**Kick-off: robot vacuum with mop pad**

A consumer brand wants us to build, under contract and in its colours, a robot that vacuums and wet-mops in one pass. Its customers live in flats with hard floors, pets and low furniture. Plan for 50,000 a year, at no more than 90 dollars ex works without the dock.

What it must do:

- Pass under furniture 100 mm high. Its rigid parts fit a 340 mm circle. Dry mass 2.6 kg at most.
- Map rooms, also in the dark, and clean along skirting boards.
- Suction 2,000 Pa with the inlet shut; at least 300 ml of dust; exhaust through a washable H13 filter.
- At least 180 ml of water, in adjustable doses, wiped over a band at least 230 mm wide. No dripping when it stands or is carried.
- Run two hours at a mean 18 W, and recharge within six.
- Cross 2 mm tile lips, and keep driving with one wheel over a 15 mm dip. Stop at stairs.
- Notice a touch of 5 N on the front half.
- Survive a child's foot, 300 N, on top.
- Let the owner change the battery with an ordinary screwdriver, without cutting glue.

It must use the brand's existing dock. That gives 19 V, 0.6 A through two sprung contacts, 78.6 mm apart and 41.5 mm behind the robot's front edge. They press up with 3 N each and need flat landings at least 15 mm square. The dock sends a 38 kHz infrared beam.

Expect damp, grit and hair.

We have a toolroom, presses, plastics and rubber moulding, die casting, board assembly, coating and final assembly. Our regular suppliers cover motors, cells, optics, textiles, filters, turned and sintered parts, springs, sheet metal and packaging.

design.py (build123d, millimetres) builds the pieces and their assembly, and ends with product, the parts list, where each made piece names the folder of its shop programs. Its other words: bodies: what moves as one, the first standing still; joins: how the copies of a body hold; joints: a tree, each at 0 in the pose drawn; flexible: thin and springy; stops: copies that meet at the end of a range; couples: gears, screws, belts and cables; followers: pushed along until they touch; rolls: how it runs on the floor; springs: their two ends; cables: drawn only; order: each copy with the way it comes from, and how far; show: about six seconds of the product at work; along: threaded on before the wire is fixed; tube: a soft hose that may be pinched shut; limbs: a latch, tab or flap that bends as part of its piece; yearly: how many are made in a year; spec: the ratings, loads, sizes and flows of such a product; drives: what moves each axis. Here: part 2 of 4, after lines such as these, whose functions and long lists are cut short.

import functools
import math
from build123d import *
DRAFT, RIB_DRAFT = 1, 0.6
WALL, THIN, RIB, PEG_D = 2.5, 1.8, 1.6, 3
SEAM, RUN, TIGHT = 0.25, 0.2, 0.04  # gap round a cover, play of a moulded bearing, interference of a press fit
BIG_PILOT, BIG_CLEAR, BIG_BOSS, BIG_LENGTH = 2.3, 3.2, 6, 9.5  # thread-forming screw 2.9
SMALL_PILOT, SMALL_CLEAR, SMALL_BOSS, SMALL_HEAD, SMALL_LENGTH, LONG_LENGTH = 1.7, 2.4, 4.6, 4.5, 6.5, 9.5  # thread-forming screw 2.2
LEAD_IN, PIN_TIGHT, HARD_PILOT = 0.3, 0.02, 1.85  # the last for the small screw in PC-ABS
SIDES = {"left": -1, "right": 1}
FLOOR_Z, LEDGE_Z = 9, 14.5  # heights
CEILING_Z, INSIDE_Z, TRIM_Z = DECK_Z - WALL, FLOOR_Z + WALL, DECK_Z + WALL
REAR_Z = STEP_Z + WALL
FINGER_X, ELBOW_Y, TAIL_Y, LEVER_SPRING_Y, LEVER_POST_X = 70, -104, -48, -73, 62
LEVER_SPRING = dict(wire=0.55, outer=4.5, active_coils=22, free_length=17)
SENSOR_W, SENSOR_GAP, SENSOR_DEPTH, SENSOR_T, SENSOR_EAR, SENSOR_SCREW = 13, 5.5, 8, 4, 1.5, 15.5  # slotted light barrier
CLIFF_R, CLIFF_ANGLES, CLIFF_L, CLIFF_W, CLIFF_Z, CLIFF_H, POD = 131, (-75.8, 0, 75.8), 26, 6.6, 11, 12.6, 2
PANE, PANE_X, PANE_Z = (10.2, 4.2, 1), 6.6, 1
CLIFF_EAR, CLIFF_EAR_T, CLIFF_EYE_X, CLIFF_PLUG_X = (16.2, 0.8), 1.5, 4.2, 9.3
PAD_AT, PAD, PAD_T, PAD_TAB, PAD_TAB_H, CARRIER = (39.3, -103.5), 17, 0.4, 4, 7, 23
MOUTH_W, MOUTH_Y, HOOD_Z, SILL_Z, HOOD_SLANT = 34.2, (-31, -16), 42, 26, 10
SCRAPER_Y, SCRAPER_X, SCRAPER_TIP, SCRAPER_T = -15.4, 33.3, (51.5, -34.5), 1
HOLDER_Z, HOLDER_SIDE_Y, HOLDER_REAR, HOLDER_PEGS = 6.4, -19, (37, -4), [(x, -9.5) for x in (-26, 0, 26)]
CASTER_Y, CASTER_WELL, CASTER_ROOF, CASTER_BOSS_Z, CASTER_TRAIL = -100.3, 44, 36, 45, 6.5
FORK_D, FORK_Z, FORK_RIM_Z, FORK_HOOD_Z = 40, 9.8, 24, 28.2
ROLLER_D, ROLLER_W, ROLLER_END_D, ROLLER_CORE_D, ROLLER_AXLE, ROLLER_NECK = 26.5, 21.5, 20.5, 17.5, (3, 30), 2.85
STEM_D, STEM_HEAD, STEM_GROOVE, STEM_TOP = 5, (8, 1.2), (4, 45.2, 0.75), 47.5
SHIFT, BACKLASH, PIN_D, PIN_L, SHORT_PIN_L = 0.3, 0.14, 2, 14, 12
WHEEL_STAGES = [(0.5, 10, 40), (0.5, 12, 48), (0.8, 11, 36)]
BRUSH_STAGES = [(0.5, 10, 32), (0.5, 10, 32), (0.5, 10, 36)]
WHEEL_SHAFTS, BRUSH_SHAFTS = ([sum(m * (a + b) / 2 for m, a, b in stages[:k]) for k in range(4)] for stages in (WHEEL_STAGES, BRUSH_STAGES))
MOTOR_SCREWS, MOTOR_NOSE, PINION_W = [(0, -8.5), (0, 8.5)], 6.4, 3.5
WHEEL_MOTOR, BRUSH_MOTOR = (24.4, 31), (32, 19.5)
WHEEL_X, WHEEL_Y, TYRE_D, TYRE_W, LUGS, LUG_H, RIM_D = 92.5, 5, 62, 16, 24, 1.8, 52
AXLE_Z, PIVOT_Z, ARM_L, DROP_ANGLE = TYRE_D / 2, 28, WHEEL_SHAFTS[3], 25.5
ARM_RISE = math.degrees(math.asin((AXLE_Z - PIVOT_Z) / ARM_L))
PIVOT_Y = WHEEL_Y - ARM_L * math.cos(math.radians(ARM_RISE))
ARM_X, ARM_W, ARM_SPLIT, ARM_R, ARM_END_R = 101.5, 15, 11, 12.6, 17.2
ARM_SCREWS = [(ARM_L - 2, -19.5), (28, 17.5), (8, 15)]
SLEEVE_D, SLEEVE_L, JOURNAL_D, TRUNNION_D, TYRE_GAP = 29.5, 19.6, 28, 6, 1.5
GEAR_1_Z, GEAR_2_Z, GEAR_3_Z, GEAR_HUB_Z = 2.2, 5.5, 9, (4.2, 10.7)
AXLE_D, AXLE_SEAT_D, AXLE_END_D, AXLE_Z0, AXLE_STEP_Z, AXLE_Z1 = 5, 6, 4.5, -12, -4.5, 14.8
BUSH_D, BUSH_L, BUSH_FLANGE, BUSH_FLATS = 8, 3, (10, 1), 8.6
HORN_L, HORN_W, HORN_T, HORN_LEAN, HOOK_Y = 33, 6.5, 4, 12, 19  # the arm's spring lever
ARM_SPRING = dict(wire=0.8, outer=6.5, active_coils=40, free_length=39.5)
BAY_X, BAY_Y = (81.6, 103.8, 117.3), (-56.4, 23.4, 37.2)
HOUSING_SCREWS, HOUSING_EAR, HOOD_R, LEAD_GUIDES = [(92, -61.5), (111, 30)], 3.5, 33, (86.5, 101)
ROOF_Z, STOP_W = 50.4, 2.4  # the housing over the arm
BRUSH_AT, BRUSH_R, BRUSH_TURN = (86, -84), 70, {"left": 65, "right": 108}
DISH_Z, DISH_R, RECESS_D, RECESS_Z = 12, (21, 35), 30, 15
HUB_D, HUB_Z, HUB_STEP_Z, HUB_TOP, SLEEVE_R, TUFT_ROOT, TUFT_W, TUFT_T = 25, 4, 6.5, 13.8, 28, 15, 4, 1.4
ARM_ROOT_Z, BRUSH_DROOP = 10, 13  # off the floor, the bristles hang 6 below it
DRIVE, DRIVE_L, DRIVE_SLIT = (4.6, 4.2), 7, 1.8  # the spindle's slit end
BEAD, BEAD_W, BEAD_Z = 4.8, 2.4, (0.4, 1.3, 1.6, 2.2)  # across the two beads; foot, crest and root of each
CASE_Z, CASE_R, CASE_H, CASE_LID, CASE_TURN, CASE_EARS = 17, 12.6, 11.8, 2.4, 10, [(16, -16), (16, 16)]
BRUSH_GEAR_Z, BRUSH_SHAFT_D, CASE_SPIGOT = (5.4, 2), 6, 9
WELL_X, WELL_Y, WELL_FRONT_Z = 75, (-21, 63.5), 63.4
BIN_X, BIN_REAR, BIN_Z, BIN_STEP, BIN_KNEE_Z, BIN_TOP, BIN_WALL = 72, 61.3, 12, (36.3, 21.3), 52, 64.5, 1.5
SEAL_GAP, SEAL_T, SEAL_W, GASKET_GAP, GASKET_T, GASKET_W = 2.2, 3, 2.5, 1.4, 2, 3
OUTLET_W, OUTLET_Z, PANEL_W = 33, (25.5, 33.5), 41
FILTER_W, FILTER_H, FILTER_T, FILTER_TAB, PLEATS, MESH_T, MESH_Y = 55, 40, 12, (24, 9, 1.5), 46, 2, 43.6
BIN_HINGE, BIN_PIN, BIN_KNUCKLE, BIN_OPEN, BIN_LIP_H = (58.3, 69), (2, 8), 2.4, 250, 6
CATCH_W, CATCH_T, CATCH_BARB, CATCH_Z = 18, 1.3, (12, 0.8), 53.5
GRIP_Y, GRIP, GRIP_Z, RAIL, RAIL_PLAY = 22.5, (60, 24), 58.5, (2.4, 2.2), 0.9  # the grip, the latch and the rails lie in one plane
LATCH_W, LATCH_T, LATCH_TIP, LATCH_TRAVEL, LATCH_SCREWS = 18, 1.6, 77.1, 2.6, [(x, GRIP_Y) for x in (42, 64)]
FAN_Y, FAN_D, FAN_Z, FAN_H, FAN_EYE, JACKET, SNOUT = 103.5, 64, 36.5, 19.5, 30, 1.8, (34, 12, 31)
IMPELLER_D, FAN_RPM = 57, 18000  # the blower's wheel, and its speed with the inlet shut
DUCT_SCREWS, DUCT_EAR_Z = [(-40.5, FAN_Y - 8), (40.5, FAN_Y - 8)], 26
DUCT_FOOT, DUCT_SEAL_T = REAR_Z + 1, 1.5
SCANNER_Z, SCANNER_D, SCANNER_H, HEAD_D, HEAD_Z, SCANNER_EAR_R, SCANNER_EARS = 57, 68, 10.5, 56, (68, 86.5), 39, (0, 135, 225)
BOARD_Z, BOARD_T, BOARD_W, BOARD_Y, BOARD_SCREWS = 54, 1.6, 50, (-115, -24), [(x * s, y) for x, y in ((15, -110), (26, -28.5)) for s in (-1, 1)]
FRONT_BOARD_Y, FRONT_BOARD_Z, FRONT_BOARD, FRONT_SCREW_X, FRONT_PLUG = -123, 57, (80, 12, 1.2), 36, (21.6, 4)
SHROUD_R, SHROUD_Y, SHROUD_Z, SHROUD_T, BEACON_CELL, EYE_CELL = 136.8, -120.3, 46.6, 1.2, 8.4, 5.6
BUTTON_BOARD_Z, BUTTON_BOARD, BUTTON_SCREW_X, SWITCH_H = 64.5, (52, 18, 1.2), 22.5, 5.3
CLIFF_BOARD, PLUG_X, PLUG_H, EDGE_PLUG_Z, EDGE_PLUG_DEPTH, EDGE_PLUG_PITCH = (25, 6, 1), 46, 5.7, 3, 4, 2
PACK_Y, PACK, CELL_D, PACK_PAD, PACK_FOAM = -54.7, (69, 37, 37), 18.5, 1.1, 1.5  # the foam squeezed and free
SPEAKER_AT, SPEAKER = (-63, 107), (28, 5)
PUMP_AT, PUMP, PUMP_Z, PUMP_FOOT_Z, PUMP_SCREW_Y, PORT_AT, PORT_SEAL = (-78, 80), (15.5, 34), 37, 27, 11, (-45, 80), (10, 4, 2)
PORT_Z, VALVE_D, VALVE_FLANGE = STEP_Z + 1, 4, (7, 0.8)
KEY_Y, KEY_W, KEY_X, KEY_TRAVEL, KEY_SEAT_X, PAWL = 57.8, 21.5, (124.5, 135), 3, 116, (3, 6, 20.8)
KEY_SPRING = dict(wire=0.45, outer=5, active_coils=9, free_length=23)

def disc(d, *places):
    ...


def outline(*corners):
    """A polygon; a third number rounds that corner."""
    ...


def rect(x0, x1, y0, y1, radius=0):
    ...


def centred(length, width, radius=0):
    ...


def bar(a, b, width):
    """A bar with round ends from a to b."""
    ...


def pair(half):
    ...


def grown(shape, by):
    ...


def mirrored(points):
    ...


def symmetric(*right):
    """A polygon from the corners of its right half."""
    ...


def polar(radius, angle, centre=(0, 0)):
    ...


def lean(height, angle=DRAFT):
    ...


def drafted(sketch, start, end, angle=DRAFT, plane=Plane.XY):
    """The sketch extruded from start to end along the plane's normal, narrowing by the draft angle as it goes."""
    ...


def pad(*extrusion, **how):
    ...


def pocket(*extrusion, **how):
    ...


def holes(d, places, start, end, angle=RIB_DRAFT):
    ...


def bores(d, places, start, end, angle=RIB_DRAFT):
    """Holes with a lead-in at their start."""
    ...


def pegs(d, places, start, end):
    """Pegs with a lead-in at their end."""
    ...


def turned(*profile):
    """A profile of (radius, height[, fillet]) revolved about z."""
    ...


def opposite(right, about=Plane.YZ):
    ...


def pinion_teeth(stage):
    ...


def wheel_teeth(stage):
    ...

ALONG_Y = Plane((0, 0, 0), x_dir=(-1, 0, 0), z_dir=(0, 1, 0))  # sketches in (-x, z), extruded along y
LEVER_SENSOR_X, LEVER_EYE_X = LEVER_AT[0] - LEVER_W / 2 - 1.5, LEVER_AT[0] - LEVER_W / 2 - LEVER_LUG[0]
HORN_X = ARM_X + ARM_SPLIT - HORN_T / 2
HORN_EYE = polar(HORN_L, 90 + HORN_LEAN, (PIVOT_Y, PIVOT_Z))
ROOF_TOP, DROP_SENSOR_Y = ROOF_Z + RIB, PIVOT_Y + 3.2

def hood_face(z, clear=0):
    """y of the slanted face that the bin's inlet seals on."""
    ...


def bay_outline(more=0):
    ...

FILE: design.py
def coil(spring, length):
    with BuildPart() as tube:
        pad(disc(spring["outer"]) - disc(spring["outer"] - 2 * spring["wire"]), 0, length, 0)
    return tube.part


LEVER_SPRING_L = LEVER_EYE_X - LEVER_POST_X - 0.1
ARM_SPRING_L = HOOK_Y - HORN_EYE[0] - HORN_W / 2 - 0.7
KEY_SPRING_L = KEY_X[1] - THIN - KEY_SEAT_X


def make_lever_spring():
    return coil(LEVER_SPRING, LEVER_SPRING_L)


def make_arm_spring():
    return coil(ARM_SPRING, ARM_SPRING_L)


def make_latch_spring():
    return coil(KEY_SPRING, KEY_SPRING_L)


def barrier_cheeks():
    """Two ribs that keep a light barrier from turning about its one screw."""
    return pair(rect(SENSOR_W / 2 + 0.2, SENSOR_W / 2 + 1.4, 0, 4))


def make_light_barrier():
    """Lies on z = 0, with the mouth of its slot at the origin and its ear toward +y."""
    with BuildPart() as barrier:
        pad(rect(-SENSOR_W / 2, SENSOR_W / 2, 0, SENSOR_DEPTH + 4) - rect(-SENSOR_GAP / 2, SENSOR_GAP / 2, -1, SENSOR_DEPTH), 0, SENSOR_T, 0)
        pad(bar((0, SENSOR_DEPTH + 4), (0, SENSOR_SCREW), 6), 0, SENSOR_EAR, 0)
        holes(SMALL_CLEAR, [(0, SENSOR_SCREW)], -0.5, SENSOR_EAR + 0.5)
    return barrier.part


# Underside fittings
def make_cliff_holder():
    """Opaque, with a chamber for the emitter and one for the receiver. With its two panes and its board it is one sealed sensor, held by one screw."""
    length, wide, thick = PANE
    with BuildPart() as holder:
        pad(centred(CLIFF_L - RUN, CLIFF_W - RUN, 1), 0, CLIFF_H, -RIB_DRAFT)
        pad(bar((CLIFF_L / 2 - 2, CLIFF_EAR[1]), CLIFF_EAR, SMALL_BOSS), CLIFF_H, CLIFF_H - CLIFF_EAR_T, 0)
        pocket(pair(Pos(PANE_X, 0) * centred(length + 0.1, wide + 0.1, 0.5)), 0, PANE_Z + thick, 0)
        pocket(pair(Pos(PANE_X, 0) * centred(length - 1.4, wide - 0.4, 0.5)), PANE_Z + thick, CLIFF_H, -RIB_DRAFT)
        holes(SMALL_CLEAR, [CLIFF_EAR], CLIFF_H, CLIFF_H - CLIFF_EAR_T)
    return holder.part


def make_cliff_window():
    with BuildPart() as pane:
        extrude(centred(*PANE[:2], 0.5), amount=PANE[2])
    return pane.part


SHROUD_FINS = [0, *(side * (BEACON_CELL + k * EYE_CELL) for k in range(5) for side in SIDES.values())]
SHROUD_TOP = FRONT_BOARD_Z - FRONT_BOARD[2]


def shroud_cells():
    edges, rear = sorted(SHROUD_FINS), SHROUD_Y - SHROUD_T
    cells = Sketch() + [rect(a + SHROUD_T / 2, b - SHROUD_T / 2, -SHROUD_R - 2, rear) for a, b in zip(edges, edges[1:])]
    return drafted(cells, SHROUD_TOP, SHROUD_Z + SHROUD_T, RIB_DRAFT)


def make_sensor_shroud():
    """A black comb under the front sensor board: each emitter, eye and dock receiver looks out of a cell of its own."""
    half = SHROUD_FINS[-1] + SHROUD_T / 2
    with BuildPart() as shroud:
        pad(rect(-half - 0.2, half + 0.2, -SHROUD_R - 1, SHROUD_Y) & disc(2 * SHROUD_R), SHROUD_TOP, SHROUD_Z, RIB_DRAFT)
        pad(pair(rect(half - 0.2, FRONT_SCREW_X + 3, FRONT_BOARD_Y - 3.5, SHROUD_Y)), SHROUD_TOP, SHROUD_TOP - RIB, 0)
        add(shroud_cells(), mode=Mode.SUBTRACT)
        holes(SMALL_CLEAR, mirrored([(FRONT_SCREW_X, FRONT_BOARD_Y)]), SHROUD_TOP, SHROUD_TOP - RIB)
    return shroud.part


def board(size, screws=(), hole=SMALL_CLEAR):
    with BuildPart() as plate:
        extrude(centred(*size[:2], 1), amount=size[2])
        if screws:
            holes(hole, screws, -0.5, size[2] + 0.5)
    return plate.part


BOARD_CENTRE = sum(BOARD_Y) / 2
MAIN_BOARD, MAIN_HOLES = (2 * BOARD_W, BOARD_Y[1] - BOARD_Y[0], BOARD_T), [(x, y - BOARD_CENTRE) for x, y in BOARD_SCREWS]


def make_main_board():
    return board(MAIN_BOARD, MAIN_HOLES, BIG_CLEAR)


def make_button_board():
    return board(BUTTON_BOARD, mirrored([(BUTTON_SCREW_X, 0)]))


def make_front_board():
    return board(FRONT_BOARD, mirrored([(FRONT_SCREW_X, 0)]))


def make_cliff_board():
    return board(CLIFF_BOARD)


PAD_BEND, PAD_EYE, PAD_EYES = 0.4, 1.5, (2.6, 5.4)
PAD_TAB_Y = PAD / 2 + 0.6  # inner face of each tab


def make_charging_pad():
    """The carrier is moulded round its two tabs and through their lower eyes; the lead is soldered into an upper one."""
    outer = PAD_TAB_Y + PAD_T
    with BuildPart() as plate:
        pad(centred(PAD, PAD), 0, PAD_T, 0)
        section = symmetric((outer, 0, PAD_BEND + PAD_T), (outer, PAD_TAB_H), (PAD_TAB_Y, PAD_TAB_H), (PAD_TAB_Y, PAD_T, PAD_BEND))
        pad(section, -PAD_TAB / 2, PAD_TAB / 2, 0, Plane.YZ)
        pocket(disc(PAD_EYE, *[(0, z) for z in PAD_EYES]), -outer - 1, outer + 1, 0, ALONG_Y)
    return plate.part


def make_pad_carrier():
    with BuildPart() as carrier:
        pad(centred(CARRIER, CARRIER, 4), 0, WALL, 0)
        pad(centred(CARRIER + 3, CARRIER - 2, 4), WALL, WALL + 1.2, 0)
        pocket(centred(PAD - 2, PAD - 2, 2), WALL + 1.2, THIN, 0)
        add(Pos(0, 0, -PAD_T) * make_charging_pad(), mode=Mode.SUBTRACT)
    return carrier.part


def scraper_band(front, rear):
    """The band between two lines that run beside the blade, so far ahead of it and behind it."""
    slant = math.atan2(SCRAPER_Y - SCRAPER_TIP[1], SCRAPER_TIP[0] - SCRAPER_X)
    line = lambda d: [(SCRAPER_X + d * math.tan(slant / 2), SCRAPER_Y + d), (SCRAPER_TIP[0], SCRAPER_TIP[1] + d / math.cos(slant))]
    return symmetric(*line(-front), *line(rear)[::-1])


def make_scraper():
    """A blade with two wings, which rise to let the bristles pass, and a flange that the holder traps."""
    half, rise_from = SCRAPER_T / 2, SCRAPER_X + 6
    with BuildPart() as scraper:
        pad(scraper_band(half, half), FLOOR_Z, 0.4, RIB_DRAFT)
        pocket(pair(outline((rise_from, 0), (SCRAPER_TIP[0] + 1, 0), (SCRAPER_TIP[0] + 1, 5), (rise_from + 4, 3))), -50, 0, 0, ALONG_Y)
        pad(scraper_band(half, 9) & rect(-SCRAPER_X - 10, SCRAPER_X + 10, -50, 0), FLOOR_Z, FLOOR_Z - 1, 0)
        holes(PEG_D, HOLDER_PEGS, FLOOR_Z - 1.5, FLOOR_Z + 0.5)
    return scraper.part


def make_scraper_holder():
    with BuildPart() as holder:
        plate = symmetric((SCRAPER_TIP[0] + 0.8, SCRAPER_TIP[1] - 2), (SCRAPER_TIP[0] + 0.8, HOLDER_SIDE_Y, 3), (*HOLDER_REAR, 3))
        pad(plate, FLOOR_Z, HOLDER_Z, 20)
        pocket(scraper_band(25, SCRAPER_T / 2) + pair(rect(SCRAPER_TIP[0], 60, -50, SCRAPER_TIP[1] + 0.7)), HOLDER_Z - 0.2, FLOOR_Z + 0.2, 0)
        pocket(scraper_band(1, 9.2) & rect(-SCRAPER_X - 10.2, SCRAPER_X + 10.2, -50, 0), FLOOR_Z - 1, FLOOR_Z + 1, 0)
        pad(disc(PEG_D, *HOLDER_PEGS), FLOOR_Z - 1.2, INSIDE_Z, RIB_DRAFT)
    return holder.part


# Caster
def fork_pocket(more=0):
    half, front = ROLLER_W / 2 + 0.7 + more, CASTER_TRAIL - ROLLER_D / 2 - 1 - more
    return rect(-half, half, front, 26) & disc(2 * (26 + more), (0, front + 26 + more))


def axle_clip(d, neck, z, below):
    """A slot in which an axle of that diameter clicks past a neck into its seat."""
    return disc(d + 0.05, (0, z)) + symmetric((neck / 2, z), (neck / 2, z - d / 2), (d / 2 + 0.3, z - below))


def make_caster_fork():
    radius, length = FORK_D / 2, ROLLER_AXLE[1] / 2 + 0.3
    bowl = lambda t: turned((0, FORK_Z + t), (radius - 0.3 - t, FORK_Z + t, 5 - t), (radius - t, FORK_RIM_Z + t), (0, FORK_RIM_Z + t))
    with BuildPart() as fork:
        add(bowl(0))
        add(bowl(THIN), mode=Mode.SUBTRACT)
        add(drafted(fork_pocket(THIN), FORK_Z, FORK_HOOD_Z + THIN) & (bowl(0.6) + drafted(disc(FORK_D - 1.2), FORK_RIM_Z, CASTER_ROOF)))
        add(drafted(rect(-length - 1.6, length + 1.6, CASTER_TRAIL - 3.3, CASTER_TRAIL + 3.3), FORK_Z, ROLLER_D / 2 + 3.3) & bowl(0.6))
        pad(disc(STEM_D + 4.4), FORK_HOOD_Z + 1, CASTER_ROOF - 0.05)
        pocket(fork_pocket(), FORK_Z - 0.1, FORK_HOOD_Z, RIB_DRAFT)
        pocket(Pos(CASTER_TRAIL, 0) * axle_clip(ROLLER_AXLE[0], ROLLER_NECK, ROLLER_D / 2, 4), -length, length, 0, Plane.YZ)
        bores(STEM_D - TIGHT, [(0, 0)], FORK_HOOD_Z, CASTER_ROOF, 0)
    return fork.part


def make_caster_stem():
    radius, (groove, start, wide) = STEM_D / 2, STEM_GROOVE
    with BuildPart() as stem:
        add(turned((0, FORK_HOOD_Z - STEM_HEAD[1]), (STEM_HEAD[0] / 2, FORK_HOOD_Z - STEM_HEAD[1], 0.3), (STEM_HEAD[0] / 2, FORK_HOOD_Z), (radius, FORK_HOOD_Z),
                   (radius, STEM_TOP - 0.4), (radius - 0.4, STEM_TOP), (0, STEM_TOP)))
        pocket(disc(STEM_D + 1) - disc(groove), start, start + wide, 0)
    return stem.part


def make_roller_core():
    half = ROLLER_W / 2
    with BuildPart() as core:
        pad(disc(ROLLER_CORE_D), 0, half, RIB_DRAFT)
        pocket(disc(ROLLER_CORE_D - 3) - disc(6.4), half, 0.8, RIB_DRAFT)
        pad(disc(6.2), half - 1, half + 0.3, 0)
        holes(ROLLER_AXLE[0] + RUN, [(0, 0)], 0, half + 0.3, -RIB_DRAFT)
        mirror(about=Plane.XY)
    return core.part


def make_roller_tread():
    half, end = ROLLER_W / 2, ROLLER_END_D / 2
    with BuildPart() as tread:
        with BuildSketch(Plane.XZ):
            with BuildLine():
                ThreePointArc((end, -half), (ROLLER_D / 2, 0), (end, half))
                bore = ROLLER_CORE_D / 2 - lean(half, RIB_DRAFT)
                Polyline((end, half), (bore, half), (ROLLER_CORE_D / 2, 0), (bore, -half), (end, -half))
            make_face()
        revolve(axis=Axis.Z)
    return tread.part


# Wheel drive, laid out along +x from the pivot, with z pointing outboard
def arm_outline(inset=0):
    """Round at the pivot, straight to the first gear's pin, then widening to the axle."""
    small, large, first = ARM_R - inset, ARM_END_R - inset, WHEEL_SHAFTS[1]
    spread = math.degrees(math.asin((large - small) / (ARM_L - first)))
    with BuildSketch() as sketch:
        with BuildLine():
            waist, end = first - lean(small, spread / 2), polar(large, 90 + spread, (ARM_L, 0))
            Polyline((0, small), (waist, small), end)
            mirror(about=Plane.XZ)
            ThreePointArc((0, small), (-small, 0), (0, -small))
            ThreePointArc(end, (ARM_L + large, 0), (end[0], -end[1]))
        make_face()
    return sketch.sketch


def arm_ears():
    inward = lambda x, y: (x, y - math.copysign(4.5, y))
    return Sketch() + [bar(place, inward(*place), SMALL_BOSS) for place in ARM_SCREWS]


def horn_outline():
    return bar(polar(ARM_R, 90 + HORN_LEAN - ARM_RISE), polar(HORN_L, 90 + HORN_LEAN - ARM_RISE), HORN_W)


def bush_lugs():
    """They lie against the flats of a bush's flange."""
    return Sketch() + [rect(ARM_L - 1.5, ARM_L + 1.5, way * (BUSH_FLATS / 2 + 0.1), way * (BUSH_FLATS / 2 + 1.15)) for way in (-1, 1)]


def make_gear_arm_right():
    """Its gear pins are shut in: the first between the motor and the lid, the second between two blind holes."""
    _, first, second, axle = [(x, 0) for x in WHEEL_SHAFTS]
    with BuildPart() as arm:
        pad(arm_outline(), ARM_SPLIT, 0, -RIB_DRAFT)
        pad(arm_ears(), ARM_SPLIT, 0, -RIB_DRAFT)
        pad(horn_outline(), ARM_SPLIT - HORN_T, ARM_SPLIT, RIB_DRAFT)
        pad(horn_outline() & disc(SLEEVE_D + 0.6), ARM_SPLIT - HORN_T, 0, RIB_DRAFT)
        pad(disc(SLEEVE_D), 0, THIN, 0)
        pad(disc(SLEEVE_D), 0, -SLEEVE_L)
        pad(disc(JOURNAL_D), -SLEEVE_L, -SLEEVE_L - 2.4)
        pocket(disc(WHEEL_MOTOR[0] + 0.2), 0, -SLEEVE_L - 2.4, -RIB_DRAFT)
        pocket(disc(TYRE_D + 2 * TYRE_GAP, axle), 0, -SLEEVE_L - 2.4, -RIB_DRAFT)  # lets grit in the tread pass the sleeve
        pocket(arm_outline(RIB), ARM_SPLIT, THIN)
        pad(disc(5, first), THIN, GEAR_1_Z - 0.1, 0)
        pad(disc(5.4, second), THIN, GEAR_2_Z - 0.1)
        pad(disc(BUSH_D + 3.4, axle), THIN, BUSH_L, 0)
        pad(bush_lugs(), BUSH_L, BUSH_L + 0.8, 0)
        bores(PIN_D - PIN_TIGHT, [first], GEAR_1_Z - 0.1, 0, 0)
        bores(PIN_D - PIN_TIGHT, [second], GEAR_2_Z - 0.1, PIN_L - SHORT_PIN_L, 0)
        bores(BUSH_D - TIGHT, [axle], BUSH_L, 0)
        holes(MOTOR_NOSE + 0.1, [(0, 0)], 0, THIN)
        holes(2.2, MOTOR_SCREWS, 0, THIN)
        bores(HARD_PILOT, ARM_SCREWS, ARM_SPLIT, THIN)
        holes(THIN, [polar(HORN_L, 90 + HORN_LEAN - ARM_RISE)], ARM_SPLIT, ARM_SPLIT - HORN_T)
    return arm.part


def make_gear_arm_left():
    return opposite(make_gear_arm_right(), Plane.XZ)


def make_arm_lid_right():
    _, first, second, axle = [(x, 0) for x in WHEEL_SHAFTS]
    inside, shoulder = ARM_W - THIN, BAY_X[2] - ARM_X - 0.3
    with BuildPart() as lid:
        pad(arm_outline(), ARM_SPLIT, ARM_W)
        pad(arm_ears(), ARM_SPLIT, ARM_SPLIT + RIB, 0)
        pocket(arm_outline(RIB), ARM_SPLIT, inside, 0)
        pad(disc(4.6, first), inside, GEAR_3_Z - 0.1)
        pad(disc(4.6, second), inside, inside - 0.2, 0)
        pad(disc(BUSH_D + 3.4, axle), inside, ARM_W - BUSH_L - 0.1, 0)
        pad(bush_lugs(), ARM_W - BUSH_L - 0.1, ARM_W - BUSH_L - 0.9, 0)
        pad(disc(TRUNNION_D + 3), ARM_W, shoulder, 0)
        pegs(TRUNNION_D, [(0, 0)], shoulder, shoulder + 2.2)
        holes(TRUNNION_D - 3, [(0, 0)], inside, shoulder + 0.5)
        bores(PIN_D + 0.05, [first], GEAR_3_Z - 0.1, PIN_L + 0.05, 0)
        bores(PIN_D + 0.05, [second], inside - 0.2, PIN_L + 0.05, 0)
        bores(BUSH_D - TIGHT, [axle], ARM_W - BUSH_L - 0.1, ARM_W)
        holes(SMALL_CLEAR, ARM_SCREWS, ARM_SPLIT, ARM_SPLIT + RIB)
    return lid.part


def make_arm_lid_left():
    return opposite(make_arm_lid_right(), Plane.XZ)


def make_motor_pinion():
    with BuildPart() as pinion:
        extrude(pinion_teeth(WHEEL_STAGES[0]), amount=PINION_W, dir=(0, 0, 1))
        bores(PIN_D - TIGHT, [(0, 0)], PINION_W, 0)
    return pinion.part


def compound_gear(driven, driving, wheel_w, pinion_w):
    """A wheel on z = 0 with the next stage's pinion on top of it."""
    with BuildPart() as gear:
        extrude(wheel_teeth(driven), amount=wheel_w, dir=(0, 0, 1))
        extrude(Pos(0, 0, wheel_w) * pinion_teeth(driving), amount=pinion_w, dir=(0, 0, 1))
        pocket(disc(driven[0] * (driven[2] - 8)) - disc(5.4), 0, wheel_w - 1.8, 0)
        bores(PIN_D + 0.1, [(0, 0)], 0, wheel_w + pinion_w, 0)
    return gear.part


def make_first_gear():
    return compound_gear(*WHEEL_STAGES[:2], 2.8, 3.6)


def make_second_gear():
    return compound_gear(*WHEEL_STAGES[1:], 3, 4.2)


def make_axle_gear():
    module, _, count = WHEEL_STAGES[2]
    with BuildPart() as gear:
        extrude(Pos(0, 0, GEAR_3_Z) * wheel_teeth(WHEEL_STAGES[2]), amount=3.8, dir=(0, 0, 1))
        pocket(disc(module * (count - 8)), GEAR_HUB_Z[1], ARM_W, 0)
        pad(disc(AXLE_SEAT_D + 4), GEAR_3_Z, GEAR_HUB_Z[0])
        bores(AXLE_SEAT_D - TIGHT, [(0, 0)], GEAR_HUB_Z[1], GEAR_HUB_Z[0], 0)
    return gear.part


def axle_profile():
    r, seat, end, (low, high) = AXLE_D / 2, AXLE_SEAT_D / 2, AXLE_END_D / 2, GEAR_HUB_Z
    return [(0, AXLE_Z0), (end - 0.4, AXLE_Z0), (end, AXLE_Z0 + 0.4), (end, AXLE_STEP_Z - 0.7), (r, AXLE_STEP_Z), (r, low), (seat, low + 0.5), (seat, high - 0.5),
            (r, high), (r, AXLE_Z1 - 0.4), (r - 0.4, AXLE_Z1), (0, AXLE_Z1)]


def make_axle():
    """Knurled under the gear and in the wheel."""
    with BuildPart() as axle:
        add(turned(*axle_profile()))
    return axle.part


def bush_flange():
    return disc(BUSH_FLANGE[0]) & centred(2 * BUSH_D, BUSH_FLATS)


def make_bush():
    with BuildPart() as bush:
        pad(disc(BUSH_D), 0, BUSH_L, 0)
        pad(bush_flange(), BUSH_L, BUSH_L + BUSH_FLANGE[1], 0)
        holes(AXLE_D + 0.05, [(0, 0)], 0, BUSH_L + BUSH_FLANGE[1], 0)
    return bush.part


def rim_body():
    return drafted(disc(RIM_D), TYRE_W / 2, -TYRE_W / 2, RIB_DRAFT)


def make_wheel_hub():
    half, nose = TYRE_W / 2, ARM_X - WHEEL_X - 0.3
    with BuildPart() as hub:
        add(rim_body())
        pocket(disc(RIM_D - 4), half, 2 - half)
        pad(disc(AXLE_D + 4.6), nose, 1 - half, -RIB_DRAFT)
        pad(Sketch() + [Rot(0, 0, a) * centred(RIM_D - 3, 1.2) for a in (0, 60, 120)], half - 2, 1 - half, -RIB_DRAFT)
        bores(AXLE_D + 0.5, [(0, 0)], nose, nose - 5, 2)
        bores(AXLE_END_D - TIGHT, [(0, 0)], nose - 5, nose + AXLE_Z0, 0)
        pocket(disc(AXLE_END_D - 1), nose + AXLE_Z0, 2 - half, 5)
    return hub.part


def make_tyre():
    tip, root, pitch = TYRE_D / 2, TYRE_D / 2 - LUG_H, 360 / LUGS
    with BuildPart() as tyre:
        for way, turn in ((1, 0), (-1, pitch / 2)):
            row = [polar(r, turn + (k + part) * pitch) for k in range(LUGS) for r, part in ((root, -0.31), (tip, -0.23), (tip, 0.23), (root, 0.31))]
            pad(outline(*row), 0, way * TYRE_W / 2, RIB_DRAFT)
        add(rim_body(), mode=Mode.SUBTRACT)
    return tyre.part

def wheel_hood(more):
    """The room over the right wheel and its arm, or with more the outside of its housing."""
    low = PIVOT_Z - 1 + (more > 0)
    with BuildPart() as hood:
        pad(bay_outline(more), low, CEILING_Z, RIB_DRAFT)
        over_arm = drafted(rect(BAY_X[0] - 5, BAY_X[2] + 5, BAY_Y[0] - 5, BAY_Y[1] + more), low, ROOF_Z + more, 0)
        over_wheel = drafted(disc(2 * (HOOD_R + more), (WHEEL_Y, AXLE_Z)), BAY_X[0] - 5, BAY_X[2], 0, Plane.YZ)
        over_wheel &= drafted(rect(0, BAY_X[1] + more - 0.2, -50, 50), low, CEILING_Z, RIB_DRAFT)
        under_wheel = drafted(rect(BAY_X[0] - 5, BAY_X[2] + 5, 0, BAY_Y[2] + 5), low, AXLE_Z + 9, 0)
        add(over_arm + over_wheel + under_wheel, mode=Mode.INTERSECT)
    return hood.part


def make_wheel_housing_right():
    """Closes the arm's two bearings. A web right over the axle is the arm's upper stop and props the deck, so that a foot on the robot
    bears straight on the wheel. The end of the slot in the roof is the lower stop."""
    stop_z = AXLE_Z + ARM_END_R + lean(ARM_X + ARM_SPLIT - BAY_X[1], RIB_DRAFT)
    web = rect(BAY_X[1], BAY_X[2] + 1, WHEEL_Y - STOP_W / 2, WHEEL_Y + STOP_W / 2)
    dropped = DROP_ANGLE - HORN_LEAN
    slot_end = PIVOT_Y + lean(ROOF_TOP - PIVOT_Z, dropped) + HORN_W / 2 / math.cos(math.radians(dropped))
    sensor = [(HORN_X, DROP_SENSOR_Y + SENSOR_SCREW)]
    with BuildPart() as housing:
        add(wheel_hood(RIB))
        pad(Sketch() + [bar(place, (place[0], place[1] - math.copysign(6, place[1])), BIG_BOSS + 1) for place in HOUSING_SCREWS], PIVOT_Z, PIVOT_Z + HOUSING_EAR)
        add(wheel_hood(0), mode=Mode.SUBTRACT)
        pad(web, stop_z, ROOF_Z + 1, 0)
        pad(web, CEILING_Z - 0.1, ROOF_Z + 1, -RIB_DRAFT)
        pocket(Pos(HORN_X, WHEEL_Y) * centred(ARM_SPRING["outer"] + 1.5, 2 * STOP_W), HORN_EYE[1] - 4, CEILING_Z, -RIB_DRAFT)
        pad(rect(HORN_X - 4, HORN_X + 5, HOOK_Y, HOOK_Y + 3), HORN_EYE[1] + 4, ROOF_Z + 1, -RIB_DRAFT)
        pad(Pos(HORN_X, DROP_SENSOR_Y) * barrier_cheeks(), ROOF_TOP + 2.5, ROOF_Z + 1, 0)
        guides = Sketch() + [rect(x, x + 1.2, WHEEL_Y - 6, WHEEL_Y + 4) for x in LEAD_GUIDES]
        pad(guides, CEILING_Z - 0.4, AXLE_Z + HOOD_R + 0.3, -RIB_DRAFT)
        pocket(rect(HORN_X - 0.6, HORN_X + 0.6, HOOK_Y - 1, HOOK_Y + 4), HORN_EYE[1] + 2, CEILING_Z, 0)
        pad(disc(SMALL_BOSS, *sensor), ROOF_Z + 0.5, ROOF_Z - 4.5)
        bores(SMALL_PILOT, sensor, ROOF_TOP, ROOF_Z - 4.5)
        pocket(rect(HORN_X - HORN_T / 2 - 0.6, HORN_X + HORN_T / 2 + 0.6, HORN_EYE[0] - HORN_W / 2 - 0.6, slot_end), ROOF_Z - 0.5, ROOF_TOP + 0.5, 0)
        pocket(disc(JOURNAL_D + RUN, (PIVOT_Y, PIVOT_Z)), BAY_X[0] - 3, BAY_X[0] + 1, 0, Plane.YZ)
        pocket(disc(TRUNNION_D + RUN, (PIVOT_Y, PIVOT_Z)), BAY_X[2] - 1, BAY_X[2] + 3, 0, Plane.YZ)
        holes(BIG_CLEAR, HOUSING_SCREWS, PIVOT_Z, PIVOT_Z + HOUSING_EAR)
    return housing.part


def make_wheel_housing_left():
    return opposite(make_wheel_housing_right())


def motor_can(size, tail):
    """A brushed motor behind its face on z = 0; tail is the length of its encoder or terminal cap."""
    with BuildPart() as can:
        add(turned((0, 1.5), (MOTOR_NOSE / 2, 1.5), (MOTOR_NOSE / 2, 0), (size[0] / 2, 0, 0.8), (size[0] / 2, -size[1]),
                   (10, -size[1]), (10, -size[1] - tail), (0, -size[1] - tail)))
        holes(PIN_D + 0.06, [(0, 0)], 1.5, -size[1], 0)
        holes(2, MOTOR_SCREWS, 0, -4, 0)
    return can.part


def motor_shaft(size, reach):
    with BuildPart() as shaft:
        pad(disc(PIN_D), 0.1 - size[1], reach, 0)
    return shaft.part


def make_wheel_motor():
    return motor_can(WHEEL_MOTOR, 7)


def make_wheel_motor_shaft():
    return motor_shaft(WHEEL_MOTOR, 6)


def make_brush_motor():
    return motor_can(BRUSH_MOTOR, 1)


def make_brush_motor_shaft():
    return motor_shaft(BRUSH_MOTOR, 6.2)


# Side brush and its gearbox, laid out along +x from the motor
def case_outline(inset=0):
    return bar((0, 0), (BRUSH_SHAFTS[3], 0), 2 * (CASE_R - inset))


def case_ears():
    return bar(*CASE_EARS, BIG_BOSS + 1)


def make_brush_case():
    _, first, second, output = [(x, 0) for x in BRUSH_SHAFTS]
    with BuildPart() as case:
        pad(case_outline(), CASE_H, 0)
        pad(case_ears(), CASE_H, CASE_H - THIN, 0)
        pocket(case_outline(RIB), CASE_H, RIB)
        pad(disc(4.4, first), RIB, BRUSH_GEAR_Z[0] - 0.1)
        pad(disc(4.4, second) + disc(CASE_SPIGOT, output), RIB, BRUSH_GEAR_Z[1] - 0.1, 0)
        pegs(CASE_SPIGOT, [output], 0, RECESS_Z - CASE_Z)
        bores(PIN_D - PIN_TIGHT, [first], BRUSH_GEAR_Z[0] - 0.1, PIN_L - SHORT_PIN_L, 0)
        bores(PIN_D - PIN_TIGHT, [second], BRUSH_GEAR_Z[1] - 0.1, 0, 0)
        bores(BRUSH_SHAFT_D + RUN, [output], BRUSH_GEAR_Z[1] - 0.1, RECESS_Z - CASE_Z, 0)
        holes(BIG_CLEAR, CASE_EARS, CASE_H - THIN, CASE_H)
    return case.part


def make_brush_lid():
    _, first, second, output = [(x, 0) for x in BRUSH_SHAFTS]
    post = BRUSH_GEAR_Z[1] + 6.3 - CASE_H
    with BuildPart() as lid:
        pad(case_outline(), 0, CASE_LID, 0)
        pad(case_ears(), 0, THIN, 0)
        pad(disc(5, second) & rect(second[0], output[0], -3, 3), 0, post, RIB_DRAFT)  # half a post keeps the lower gear down, clear of the upper one
        pad(disc(4.1, second), CASE_LID, CASE_LID + 0.9, 0)
        holes(PIN_D + 2 * LEAD_IN + 0.1, [second], post, 0, 0)
        bores(PIN_D + 0.05, [first], 0, CASE_LID, 0)
        bores(PIN_D + 0.05, [second], 0, PIN_L + 0.1 - CASE_H, 0)
        bores(4.4 + RUN, [output], 0, CASE_LID)
        holes(MOTOR_NOSE + 0.1, [(0, 0)], 0, CASE_LID)
        holes(2.2, MOTOR_SCREWS, 0, CASE_LID)
        holes(BIG_CLEAR, CASE_EARS, 0, THIN)
    return lid.part


def make_brush_gear():
    return compound_gear(*BRUSH_STAGES[:2], 2.5, 3.5)


def beads():
    """From the spindle's end up: a ramp to push the brush on, a crest, and a face of 30 degrees that holds it."""
    crest, side = BEAD / 2, DRIVE[1] / 2 - 0.1
    return drafted(symmetric(*zip((side, crest, crest, side + 0.05), BEAD_Z), (side - 0.2, BEAD_Z[3])), -BEAD_W / 2, BEAD_W / 2, 0, Plane.YZ)


def make_brush_spindle():
    """The last wheel with its hollow shaft. Its oblong end is slit into two springy legs, each with a bead that clicks into the brush."""
    low, shoulder = BRUSH_GEAR_Z[1], HUB_TOP - CASE_Z
    with BuildPart() as spindle:
        extrude(Pos(0, 0, low) * wheel_teeth(BRUSH_STAGES[2]), amount=3, dir=(0, 0, 1))
        pad(disc(BRUSH_SHAFT_D), low, shoulder, RIB_DRAFT)
        pad(disc(BRUSH_SHAFT_D - 0.3), low + 3, CASE_H - 0.3, RIB_DRAFT)
        pad(disc(4.4), CASE_H - 0.3, CASE_H + CASE_LID - 0.2, 0)
        pad(centred(*DRIVE, 0.6), shoulder, shoulder - DRIVE_L, RIB_DRAFT)
        add(Pos(0, 0, shoulder - DRIVE_L) * beads())
        pocket(centred(BRUSH_SHAFT_D, DRIVE_SLIT), shoulder - DRIVE_L, shoulder, RIB_DRAFT)
        holes(2.4, [(0, 0)], CASE_H + CASE_LID, shoulder + 1.5)
    return spindle.part


def along_arm(turn=0):
    """Where a brush arm lies: x runs out and down along its middle."""
    return Rot(0, 0, turn) * Pos(0, 0, ARM_ROOT_Z) * Rot(0, BRUSH_DROOP, 0)


def free_tuft(turn):
    """A tuft as it is moulded in, and as it hangs with the robot lifted."""
    return drafted(rect(TUFT_ROOT, BRUSH_R, -TUFT_W / 2, TUFT_W / 2), -TUFT_T / 2, TUFT_T / 2, 0, Plane(along_arm(turn)))


def make_tuft():
    """Straight in its sleeve, then bent by the floor, on which its last third lies."""
    root, mouth = (polar(r, -BRUSH_DROOP, (0, ARM_ROOT_Z)) for r in (TUFT_ROOT, SLEEVE_R))
    droop = math.radians(BRUSH_DROOP)
    bend = (mouth[1] - TUFT_T / 2) / (1 - math.cos(droop))
    with BuildPart() as tuft:
        with BuildLine(Plane.XZ) as middle:
            Line(root, mouth)
            landing = (mouth[0] + bend * math.sin(droop), TUFT_T / 2)
            RadiusArc(mouth, landing, -bend)
            Line(landing, (landing[0] + BRUSH_R - SLEEVE_R - bend * droop, TUFT_T / 2))
        with BuildSketch(Plane(along_arm() * Plane.YZ.offset(TUFT_ROOT).location)):
            Rectangle(TUFT_W, TUFT_T)
        sweep(path=middle.wire())
    return tuft.part


def bead_windows(reach=HUB_D):
    """Cored from both sides through the hub's rim and boss; the beads catch under their upper edges."""
    window = Pos(0, HUB_TOP - DRIVE_L) * rect(-BEAD_W / 2 - 0.2, BEAD_W / 2 + 0.2, BEAD_Z[0] + 0.1, BEAD_Z[3])
    return [drafted(window, way * (DRIVE[1] / 2 - 0.5), way * reach, -RIB_DRAFT, ALONG_Y) for way in (-1, 1)]


def make_brush_hub():
    """A domed hub with three sleeves that are moulded round the tufts."""
    radius, socket = HUB_D / 2, [size + TIGHT for size in DRIVE]
    with BuildPart() as hub:
        add(turned((0, HUB_Z), (3.5, HUB_Z), (3.7, HUB_Z + 0.4), (radius - 3, HUB_Z + 0.8, 2), (radius - 2.4, HUB_STEP_Z),
                   (radius, HUB_STEP_Z + 0.1), (radius - 0.2, HUB_TOP - 1), (0, HUB_TOP - 1)))
        for turn in (0, 120, 240):
            pad(outline((radius - 3.6, -3.1), (SLEEVE_R, -2.7), (SLEEVE_R, 2.7), (radius - 3.6, 3.1)), -1.45, 1.45, 0, Plane(along_arm(turn)))
            add(free_tuft(turn), mode=Mode.SUBTRACT)
        add(turned((4.4, HUB_TOP), (4.6, HUB_Z + 2.6), (radius - 4.6, HUB_Z + 2.8), (radius - 4, HUB_STEP_Z + 1.8),
                   (radius - 2, HUB_STEP_Z + 2), (radius - 1.9, HUB_TOP)), mode=Mode.SUBTRACT)
        pad(disc(8.6), HUB_TOP - 1, HUB_TOP, 0)
        pocket(centred(*socket, 0.6), HUB_TOP, HUB_TOP - DRIVE_L - 0.4, RIB_DRAFT)
        pocket(centred(socket[0] + 2 * LEAD_IN, socket[1] + 2 * LEAD_IN, 0.6 + LEAD_IN), HUB_TOP, HUB_TOP - LEAD_IN - 0.1, 45)
        add(bead_windows(), mode=Mode.SUBTRACT)
    return hub.part


def ring(outside, inside, thick):
    with BuildPart() as washer:
        extrude(disc(outside) - disc(inside), amount=thick)
    return washer.part


def make_felt_washer():
    return ring(RECESS_D - 1, BRUSH_SHAFT_D, 1)


# Dust bin
BIN_FRONT = hood_face(BIN_KNEE_Z, SEAL_GAP) - lean(BIN_TOP - BIN_KNEE_Z, RIB_DRAFT)
BIN_LID_Z = (BIN_TOP + GASKET_GAP, BIN_TOP + GASKET_GAP + THIN)
CATCH_Y, BIN_LUG_X, LATCH_SPRING_Z = BIN_FRONT - 1.35, (BIN_X + 0.2, BIN_X + 2.4), GRIP_Z + KEY_SPRING["outer"] / 2 + 0.2


def bin_body(inset):
    """The bin as one solid, or with an inset its room. Its lower front leans as the hood's face does; its floor steps up over the tank."""
    top, floor = BIN_TOP + inset, BIN_Z + inset
    step_y, step_z = BIN_STEP[0] - inset, BIN_STEP[1] + inset
    face = lambda z: (hood_face(z, SEAL_GAP + inset), z)
    with BuildPart() as solid:
        pad(rect(-BIN_X + inset, BIN_X - inset, BIN_FRONT + inset, BIN_REAR - inset, 2.5 - inset), top, floor, RIB_DRAFT)
        side = outline(face(top), face(floor), (step_y - 0.3, floor), (step_y, step_z), (80, step_z), (80, top))
        add(drafted(side, -80, 80, 0, Plane.YZ), mode=Mode.INTERSECT)
    return solid.part


INLET = (MOUTH_W - 3.5, 0.3, HOOD_Z - SILL_Z + 0.7)  # half width, and the two heights up the slanted face


def bin_inlet(reach=3):
    low, high = (SILL_Z + polar(up, HOOD_SLANT)[0] for up in INLET[1:])
    return drafted(rect(-INLET[0], INLET[0], low, high, 2), hood_face(SILL_Z, SEAL_GAP + BIN_WALL + 0.5), MOUTH_Y[1] - reach, -RIB_DRAFT, ALONG_Y)


def bin_outlet(reach=2):
    return drafted(rect(-OUTLET_W, OUTLET_W, *OUTLET_Z, 2), BIN_REAR - BIN_WALL - 0.8, BIN_REAR + reach, -RIB_DRAFT, ALONG_Y)


def bin_pin_bore(side, d, start, end):
    return drafted(disc(d, BIN_HINGE), side * start, side * end, 0, Plane.YZ)


def make_dust_bin():
    """The filters stand between two ribs, behind a low fence; with the lid open they tip forward and lift out."""
    step, guide, (hinge_y, hinge_z) = BIN_STEP[1] + BIN_WALL, FILTER_W + 0.6, BIN_HINGE
    fence = MESH_Y - lean(FILTER_H, RIB_DRAFT)
    with BuildPart() as dust_bin:
        add(bin_body(0))
        pad(pair(rect(BIN_X - 1, BIN_LUG_X[1], hinge_y - 4.5, hinge_y + BIN_KNUCKLE)), BIN_TOP, BIN_TOP - 2.5, 0)
        add(bin_body(BIN_WALL), mode=Mode.SUBTRACT)
        pad(pair(rect(guide, guide + 1.1, fence - 1.2, BIN_REAR - 1.2)), BIN_TOP - BIN_LIP_H, step - 0.5, -RIB_DRAFT)
        pad(rect(-guide - 0.5, guide + 0.5, fence - 1.2, fence), step + 3, step - 0.5, 0)
        # the ledge of the lid's catch, the hinge's lugs and the two rails with their pointed feet
        pad(rect(-CATCH_W / 2, CATCH_W / 2, BIN_FRONT - 1.2, BIN_FRONT + 1), BIN_TOP, CATCH_Z, RIB_DRAFT)
        pad(pair(rect(*BIN_LUG_X, hinge_y - 4.5, hinge_y + BIN_KNUCKLE, 0.5)), BIN_TOP, hinge_z + BIN_KNUCKLE, RIB_DRAFT)
        rails = drafted(pair(rect(BIN_X - 1.2, BIN_X + RAIL[1], GRIP_Y - RAIL[0] / 2, GRIP_Y + RAIL[0] / 2)), BIN_TOP, BIN_Z, RIB_DRAFT)
        add(rails & drafted(symmetric((BIN_X - 1, BIN_Z), (BIN_X + RAIL[1] + 1, BIN_Z + 8), (BIN_X + RAIL[1] + 1, BIN_TOP)), 0, BIN_REAR, 0, ALONG_Y))
        add([bin_inlet(), bin_outlet(), *(bin_pin_bore(side, BIN_PIN[0] + RUN, BIN_X, WELL_X) for side in SIDES.values())], mode=Mode.SUBTRACT)
    return dust_bin.part


def bin_lid_outline(inset=0):
    return rect(-BIN_X + inset, BIN_X - inset, BIN_FRONT + inset, BIN_REAR - inset, max(2.5 - inset, 1))


def catch_window():
    return rect(-CATCH_BARB[0] / 2, CATCH_BARB[0] / 2, CATCH_Y, BIN_FRONT - 0.15)


def bin_pin_seat(side, reach=0):
    return bin_pin_bore(side, BIN_PIN[0] - PIN_TIGHT, BIN_LUG_X[1] - BIN_PIN[1], BIN_X + reach)


def make_bin_lid():
    """Hinged at the rear, it folds right back for emptying. A square-shouldered catch at the front holds it on its gasket
    until a finger pulls the catch's lip. The deep lip stiffens it and presses the filters on their seal. The grip is a well in its middle."""
    (low, top), (hinge_y, hinge_z), seat = BIN_LID_Z, BIN_HINGE, KEY_SPRING_L / 2
    arm, grip = CATCH_Y, Pos(0, GRIP_Y) * centred(*GRIP, 5)
    barb = BIN_FRONT - 1.2 + lean(BIN_TOP - CATCH_Z, RIB_DRAFT) + CATCH_BARB[1]
    lip = rect(-BIN_X + GASKET_W + 0.1, BIN_X - GASKET_W - 0.1, BIN_FRONT + GASKET_W + 0.1, MESH_Y + lean(low - FILTER_TOP, RIB_DRAFT), 1.5)
    knuckle = outline((hinge_y - BIN_KNUCKLE - 1, top - 0.5), (hinge_y + BIN_KNUCKLE + 0.2, top - 0.5), (hinge_y + BIN_KNUCKLE, hinge_z + 2.6, 2), (hinge_y - BIN_KNUCKLE, hinge_z + 2.6, 2))
    with BuildPart() as lid:
        pad(bin_lid_outline() + rect(-CATCH_W / 2, CATCH_W / 2, arm - CATCH_T, BIN_FRONT + 1), low, top, 0)
        pad(lip - grown(lip, -1.3), low, low - BIN_LIP_H, RIB_DRAFT)
        pocket(Pos(0, MESH_Y) * centred(FILTER_TAB[0] + 2, 6), low - BIN_LIP_H, FILTER_TOP + 0.3, 10)
        # grip, with the fixed wall of the pinch and the spring's trough
        pad(grown(grip, BIN_WALL), low, GRIP_Z - BIN_WALL, 2)
        pocket(grip, top, GRIP_Z, 2)
        wall = rect(-seat - 1.4, -seat - 0.1, -GRIP[1] / 2 - 0.5, GRIP[1] / 2 + 0.5)
        trough = [rect(-seat - 1, seat - LATCH_TRAVEL - 0.5, way * 2.8, way * 4) for way in (-1, 1)]
        pad(Pos(0, GRIP_Y) * (wall + trough), top, GRIP_Z - 0.5, -RIB_DRAFT)
        pad(disc(SMALL_BOSS, *LATCH_SCREWS), top, top + LATCH_T + 0.15, 0)
        pad(disc(SMALL_BOSS, *LATCH_SCREWS), low, top + LATCH_T - SMALL_LENGTH - 1.7, RIB_DRAFT)
        bores(SMALL_PILOT, LATCH_SCREWS, top + LATCH_T + 0.15, top + LATCH_T - SMALL_LENGTH - 0.5)
        # catch
        pocket(catch_window(), low, top, 0)
        hook = outline((arm - CATCH_T, low), (arm - CATCH_T + 0.15, CATCH_Z - 2.5), (arm - CATCH_T - 0.6, CATCH_Z - 6), (arm - 0.8, CATCH_Z - 6),
                       (arm - 0.15, CATCH_Z - 2.5), (arm, low))
        pad(hook, -CATCH_W / 2, CATCH_W / 2, 0, Plane.YZ)
        tooth = outline((arm - 0.5, low), (arm, low), (arm + 0.13, CATCH_Z), (barb, CATCH_Z), (barb, CATCH_Z - 0.5), (arm - 0.5, CATCH_Z - 3.2))
        pad(tooth, -CATCH_BARB[0] / 2, CATCH_BARB[0] / 2, 0, Plane.YZ)
        # hinge
        pad(rect(-BIN_X + 4, BIN_X - 4, hinge_y - 0.6, hinge_y + 0.6), top, hinge_z + 2.6, RIB_DRAFT)
        for side in SIDES.values():
            pad(knuckle, side * (BIN_X - 0.1), side * (BIN_LUG_X[1] - BIN_PIN[1] - 1.2), 0, Plane.YZ)
            add(bin_pin_seat(side), mode=Mode.SUBTRACT)
    return lid.part


def make_bin_gasket():
    with BuildPart() as gasket:
        extrude(bin_lid_outline() - bin_lid_outline(GASKET_W), amount=GASKET_T)
    return gasket.part


def make_bin_latch():
    """Slides on the lid's two bosses. Its nose lies under the deck until its paddle is pinched toward the grip's fixed wall; its keel keeps the spring in."""
    low, top, paddle, nose = BIN_LID_Z[1], BIN_LID_Z[1] + LATCH_T, KEY_SPRING_L / 2, BIN_X + LATCH_TRAVEL + 0.2
    tail, wide = LATCH_TRAVEL + 0.5 - paddle, GRIP[1] / 2 + 3
    plate = Pos(0, GRIP_Y) * (rect(tail, GRIP[0] / 2 + 4, -wide, wide, 4) + rect(0, LATCH_TIP, -LATCH_W / 2, LATCH_W / 2))
    with BuildPart() as latch:
        pad(plate, low, top, 0)
        pocket(Pos(0, GRIP_Y) * rect(paddle + 4.3, GRIP[0] / 2, 1 - GRIP[1] / 2, GRIP[1] / 2 - 1, 4), low, top, 0)
        pocket(Sketch() + [bar(place, (place[0] + LATCH_TRAVEL - RUN, place[1]), SMALL_BOSS + RUN) for place in ((x + RUN / 2, y) for x, y in LATCH_SCREWS)], low, top, 0)
        pad(Pos(0, GRIP_Y) * rect(paddle, paddle + THIN, 0.8 - GRIP[1] / 2, GRIP[1] / 2 - 0.8), low, GRIP_Z + 0.3, RIB_DRAFT)
        pad(Pos(0, GRIP_Y) * rect(tail + 0.5, paddle + 0.5, -0.6, 0.6), low, GRIP_Z + KEY_SPRING["outer"] + 0.5, RIB_DRAFT)
        ramp = outline((-nose, low), (-nose - 0.05, low - 2.8), (-nose - 0.5, low - 2.8), (-LATCH_TIP, low))
        pad(ramp, GRIP_Y - LATCH_W / 2, GRIP_Y + LATCH_W / 2, 0, ALONG_Y)
    return latch.part


def seal_frame(half, height):
    with BuildPart() as seal:
        extrude(centred(2 * (half + SEAL_W), height + 2 * SEAL_W, 2 + SEAL_W) - centred(2 * half, height, 2), amount=SEAL_T)
    return seal.part


def make_inlet_seal():
    return seal_frame(INLET[0], INLET[2] - INLET[1])


def make_outlet_seal():
    return seal_frame(OUTLET_W, OUTLET_Z[1] - OUTLET_Z[0])


FLAP, FLAP_TAPE = (2 * INLET[0] + 4, INLET[2] + 8, 0.1), 4  # taped along its top edge; 250 Pa lift the rest by 10


def make_inlet_flap():
    with BuildPart() as flap:
        extrude(centred(*FLAP[:2], 2), amount=FLAP[2])
    return flap.part


FILTER_TOP = BIN_STEP[1] + BIN_WALL + FILTER_H + 0.2
FILTER_PLACE = Pos(0, MESH_Y, FILTER_TOP) * Rot(-RIB_DRAFT, 0, 0) * Pos(0, 0, -FILTER_H / 2)  # the filters lean as the bin's rear wall does


def filter_rim():
    return centred(2 * FILTER_W, FILTER_H) - centred(2 * (FILTER_W - SEAL_W), FILTER_H - 2 * SEAL_W)


def make_filter_seal():
    """Squeezed by a quarter against the bin's rear wall, all round the outlet."""
    with BuildPart() as seal:
        extrude(filter_rim(), amount=SEAL_T)
    return seal.part


def filter_tab(more=0):
    return rect(-FILTER_TAB[0] / 2 - more, FILTER_TAB[0] / 2 + more, FILTER_H / 2 - FILTER_TAB[2] - more, FILTER_H / 2 + more)


def make_h13_filter():
    """Its pleats hold 0.034 square metres. The pull tab reaches forward over the mesh."""
    inside = FILTER_W - SEAL_W
    with BuildPart() as cartridge:
        pad(filter_rim(), 0, FILTER_T, 0, ALONG_Y)
        pad(filter_tab(), 0, -FILTER_TAB[1], 0, ALONG_Y)
        fold = [(inside * (k / PLEATS - 1), (FILTER_T - 1.5) * (k % 2)) for k in range(2 * PLEATS + 1)]
        pad(outline(*fold, *[(x, y + 1.5) for x, y in reversed(fold)]), SEAL_W - FILTER_H / 2, FILTER_H / 2 - SEAL_W, 0)
    return cartridge.part


def make_mesh_filter():
    with BuildPart() as mesh:
        pad(centred(2 * FILTER_W, FILTER_H) - filter_tab(0.1), 0, MESH_T, 0, ALONG_Y)
        pocket(pair(rect(1.5, FILTER_W - 3, 3 - FILTER_H / 2, FILTER_H / 2 - 3)), 0, MESH_T - 0.3, 0, ALONG_Y)
    return mesh.part


# Fan, scanner, pump, speaker and battery
DUCT_ROOF, JACKET_D = OUTLET_Z[1], FAN_D + 2 * JACKET
DUCT_TOP = DUCT_ROOF + RIB


def plenum_outline(inset):
    return disc(JACKET_D + 2 * (RIB - inset), (0, FAN_Y)) + rect(-OUTLET_W - RIB + inset, OUTLET_W + RIB - inset, WELL_Y[1] + RIB + 0.6 - 3 * inset, FAN_Y - 12)


def snout_gap():
    return rect(0, SNOUT[0] + 10, SNOUT[1] - 0.5, SNOUT[2] + 8)


def make_fan_duct():
    """The plenum from the bin's outlet to the fan's eye; its panel closes the bin well."""
    centre, panel = (0, FAN_Y), rect(-PANEL_W + 0.1, PANEL_W - 0.1, WELL_Y[1] - 0.4, WELL_Y[1] + RIB + 0.7)
    throat = OUTLET_W + RIB - lean(OUTLET_Z[0] - DUCT_FOOT, RIB_DRAFT)
    with BuildPart() as duct:
        pad(plenum_outline(0), DUCT_FOOT, DUCT_TOP, RIB_DRAFT)
        pad(panel, OUTLET_Z[0], CEILING_Z - 0.2, RIB_DRAFT)
        pad(rect(-throat, throat, WELL_Y[1], WELL_Y[1] + 2 * RIB), OUTLET_Z[0], DUCT_TOP, RIB_DRAFT)  # the throat joins panel and plenum
        pad(disc(JACKET_D + 2 * RIB - 0.3, centre) - disc(JACKET_D - 0.4, centre) - Pos(*centre) * snout_gap(), DUCT_TOP, DUCT_TOP + 3, RIB_DRAFT)
        pocket(disc(JACKET_D + 0.4, centre), DUCT_TOP + 3, DUCT_TOP + 2.2, 30)
        pad(bar(*DUCT_SCREWS, SMALL_BOSS + 1.4), DUCT_EAR_Z, DUCT_EAR_Z + THIN, 0)
        pocket(plenum_outline(RIB), DUCT_FOOT, DUCT_ROOF, RIB_DRAFT)
        holes(FAN_EYE, [centre], DUCT_ROOF, DUCT_TOP)
        holes(SMALL_CLEAR, DUCT_SCREWS, DUCT_EAR_Z, DUCT_EAR_Z + THIN)
    return duct.part


def make_duct_seal():
    """Lies under the duct's wall; its two ends meet the bin well."""
    with BuildPart() as seal:
        extrude(plenum_outline(-0.3) + rect(-OUTLET_W - RIB - 0.3, OUTLET_W + RIB + 0.3, WELL_Y[1] + RIB + 0.5, FAN_Y) - plenum_outline(3.7), amount=DUCT_SEAL_T)
    return seal.part


def make_fan_jacket():
    floor = FAN_Z - DUCT_TOP
    with BuildPart() as jacket:
        pad(disc(JACKET_D), 0, 15, -RIB_DRAFT)
        pocket(disc(FAN_D - 0.6), floor, 15, -RIB_DRAFT)
        pocket(snout_gap(), floor, 16, -DRAFT)
        holes(FAN_EYE, [(0, 0)], 0, floor)
    return jacket.part


def make_fan():
    reach, near, far = SNOUT
    with BuildPart() as volute:
        pad(disc(FAN_D) + rect(0, reach, near, far), 0, FAN_H, 0)
        pocket(disc(FAN_D - 3) + rect(0, reach + 1, near + 1.5, far - 1.5), 1.2, FAN_H - 1.5, 0)
        pad(disc(22), FAN_H - 1.5, 14.2, 0)
        holes(FAN_EYE - 2, [(0, 0)], 0, 1.2)
        holes(3.06, [(0, 0)], 14.2, FAN_H - 1, 0)
    return volute.part


def make_impeller():
    with BuildPart() as impeller:
        pad(disc(IMPELLER_D), 12.5, 14, 0)
        pad(disc(IMPELLER_D) - disc(FAN_EYE - 4), 2, 3, 0)
        pad(Sketch() + [Rot(0, 0, 40 * k) * bar((12, 0), polar(IMPELLER_D / 2 - 0.6, 45), 1) for k in range(9)], 3, 12.5, 0)
        pad(disc(12), 12.5, 8, 20)
        pad(disc(3), 14, FAN_H - 1.1, 0)
    return impeller.part


def make_scanner():
    motor, ears = (-50, 0), [polar(SCANNER_EAR_R, a) for a in SCANNER_EARS]
    with BuildPart() as base:
        pad(disc(SCANNER_D) + bar((0, 0), motor, 26), 0, SCANNER_H, 0)
        pad(disc(WHEEL_MOTOR[0], motor), 0, -12, 0)
        pad(Sketch() + [bar((0, 0), ear, 8) for ear in ears], 0, 3, 0)
        holes(BIG_CLEAR, ears, 0, 3)
        holes(25.1, [(0, 0)], 3, SCANNER_H, 0)
    return base.part


def make_scanner_head():
    low, top = (z - SCANNER_Z for z in HEAD_Z)
    with BuildPart() as head:
        add(turned((0, 3.05), (12.5, 3.05), (12.5, low), (HEAD_D / 2, low), (HEAD_D / 2 - 0.5, top, 2), (0, top)))
        pocket(disc(7, (-12, low + 10.8)) + disc(5, (12, low + 10.8)), -HEAD_D / 2, 7 - HEAD_D / 2, 0, ALONG_Y)
    return head.part


def make_pump():
    (d, length), foot = PUMP, PUMP_FOOT_Z - PUMP_Z
    with BuildPart() as pump:
        pad(disc(d), -length / 2, length / 2, 0, Plane.YZ)
        pad(disc(3.6), length / 2, length / 2 + 6, 0, Plane.YZ)
        pad(bar((0, -PUMP_SCREW_Y), (0, PUMP_SCREW_Y), 7), foot, foot + 1.5, 0)
        pad(centred(7, 10), foot, 0, 0)
        holes(SMALL_CLEAR, [(0, -PUMP_SCREW_Y), (0, PUMP_SCREW_Y)], foot, foot + 1.5)
    return pump.part


def make_hose():
    start = PUMP_AT[0] + PUMP[1] / 2 + 0.5 - PORT_AT[0]
    with BuildPart() as hose:
        with BuildLine(Plane.XZ):
            FilletPolyline((0, REAR_Z + 0.5), (0, PUMP_Z), (start, PUMP_Z), radius=9)
        with BuildSketch(Plane.XY.offset(REAR_Z + 0.5)):
            Circle(2.5)
            Circle(1.5, mode=Mode.SUBTRACT)
        sweep()
    return hose.part


def make_port_seal():
    return ring(*PORT_SEAL)


def make_air_valve():
    """A duckbill: it lets the pump's air into the tank and no water out."""
    (flange, thick), body = VALVE_FLANGE, VALVE_D / 2 + 0.2
    with BuildPart() as valve:
        add(turned((1, 0), (flange / 2, 0), (flange / 2, -thick), (body, -thick), (body, -4),
                   (body + 0.4, -4), (body - 0.4, -5.5), (0.4, -8), (0, -8), (0, -6.5), (1, -4.5)))
    return valve.part


def make_drip_valve():
    """A flanged cup with a cross slit in its bottom: only the pump's pressure opens it, so the tank doesn't drip when it is tilted or filled."""
    (flange, thick), body = VALVE_FLANGE, VALVE_D / 2 + 0.2
    with BuildPart() as valve:
        add(turned((1.4, thick), (flange / 2, thick), (flange / 2, 0), (body, 0), (body, -1.3), (0, -1.3), (0, -1), (1.4, -1)))
    return valve.part


def make_speaker():
    d, high = SPEAKER
    with BuildPart() as speaker:
        add(turned((0, 0), (d / 2, 0), (d / 2, high), (d / 2 - 1.5, high), (4, high - 2), (0, high - 1.2)))
    return speaker.part


def make_battery():
    """Four 18650 cells and their protection board in a shrink sleeve."""
    length, wide, high = PACK
    with BuildPart() as pack:
        pad(rect(-wide / 2, wide / 2, 0, high, CELL_D / 2), -length / 2, length / 2, 0, Plane.YZ)
    return pack.part


def make_battery_pad():
    with BuildPart() as foam:
        extrude(centred(PACK[0] - 6, PACK[1] - 12, 2), amount=PACK_FOAM)
    return foam.part
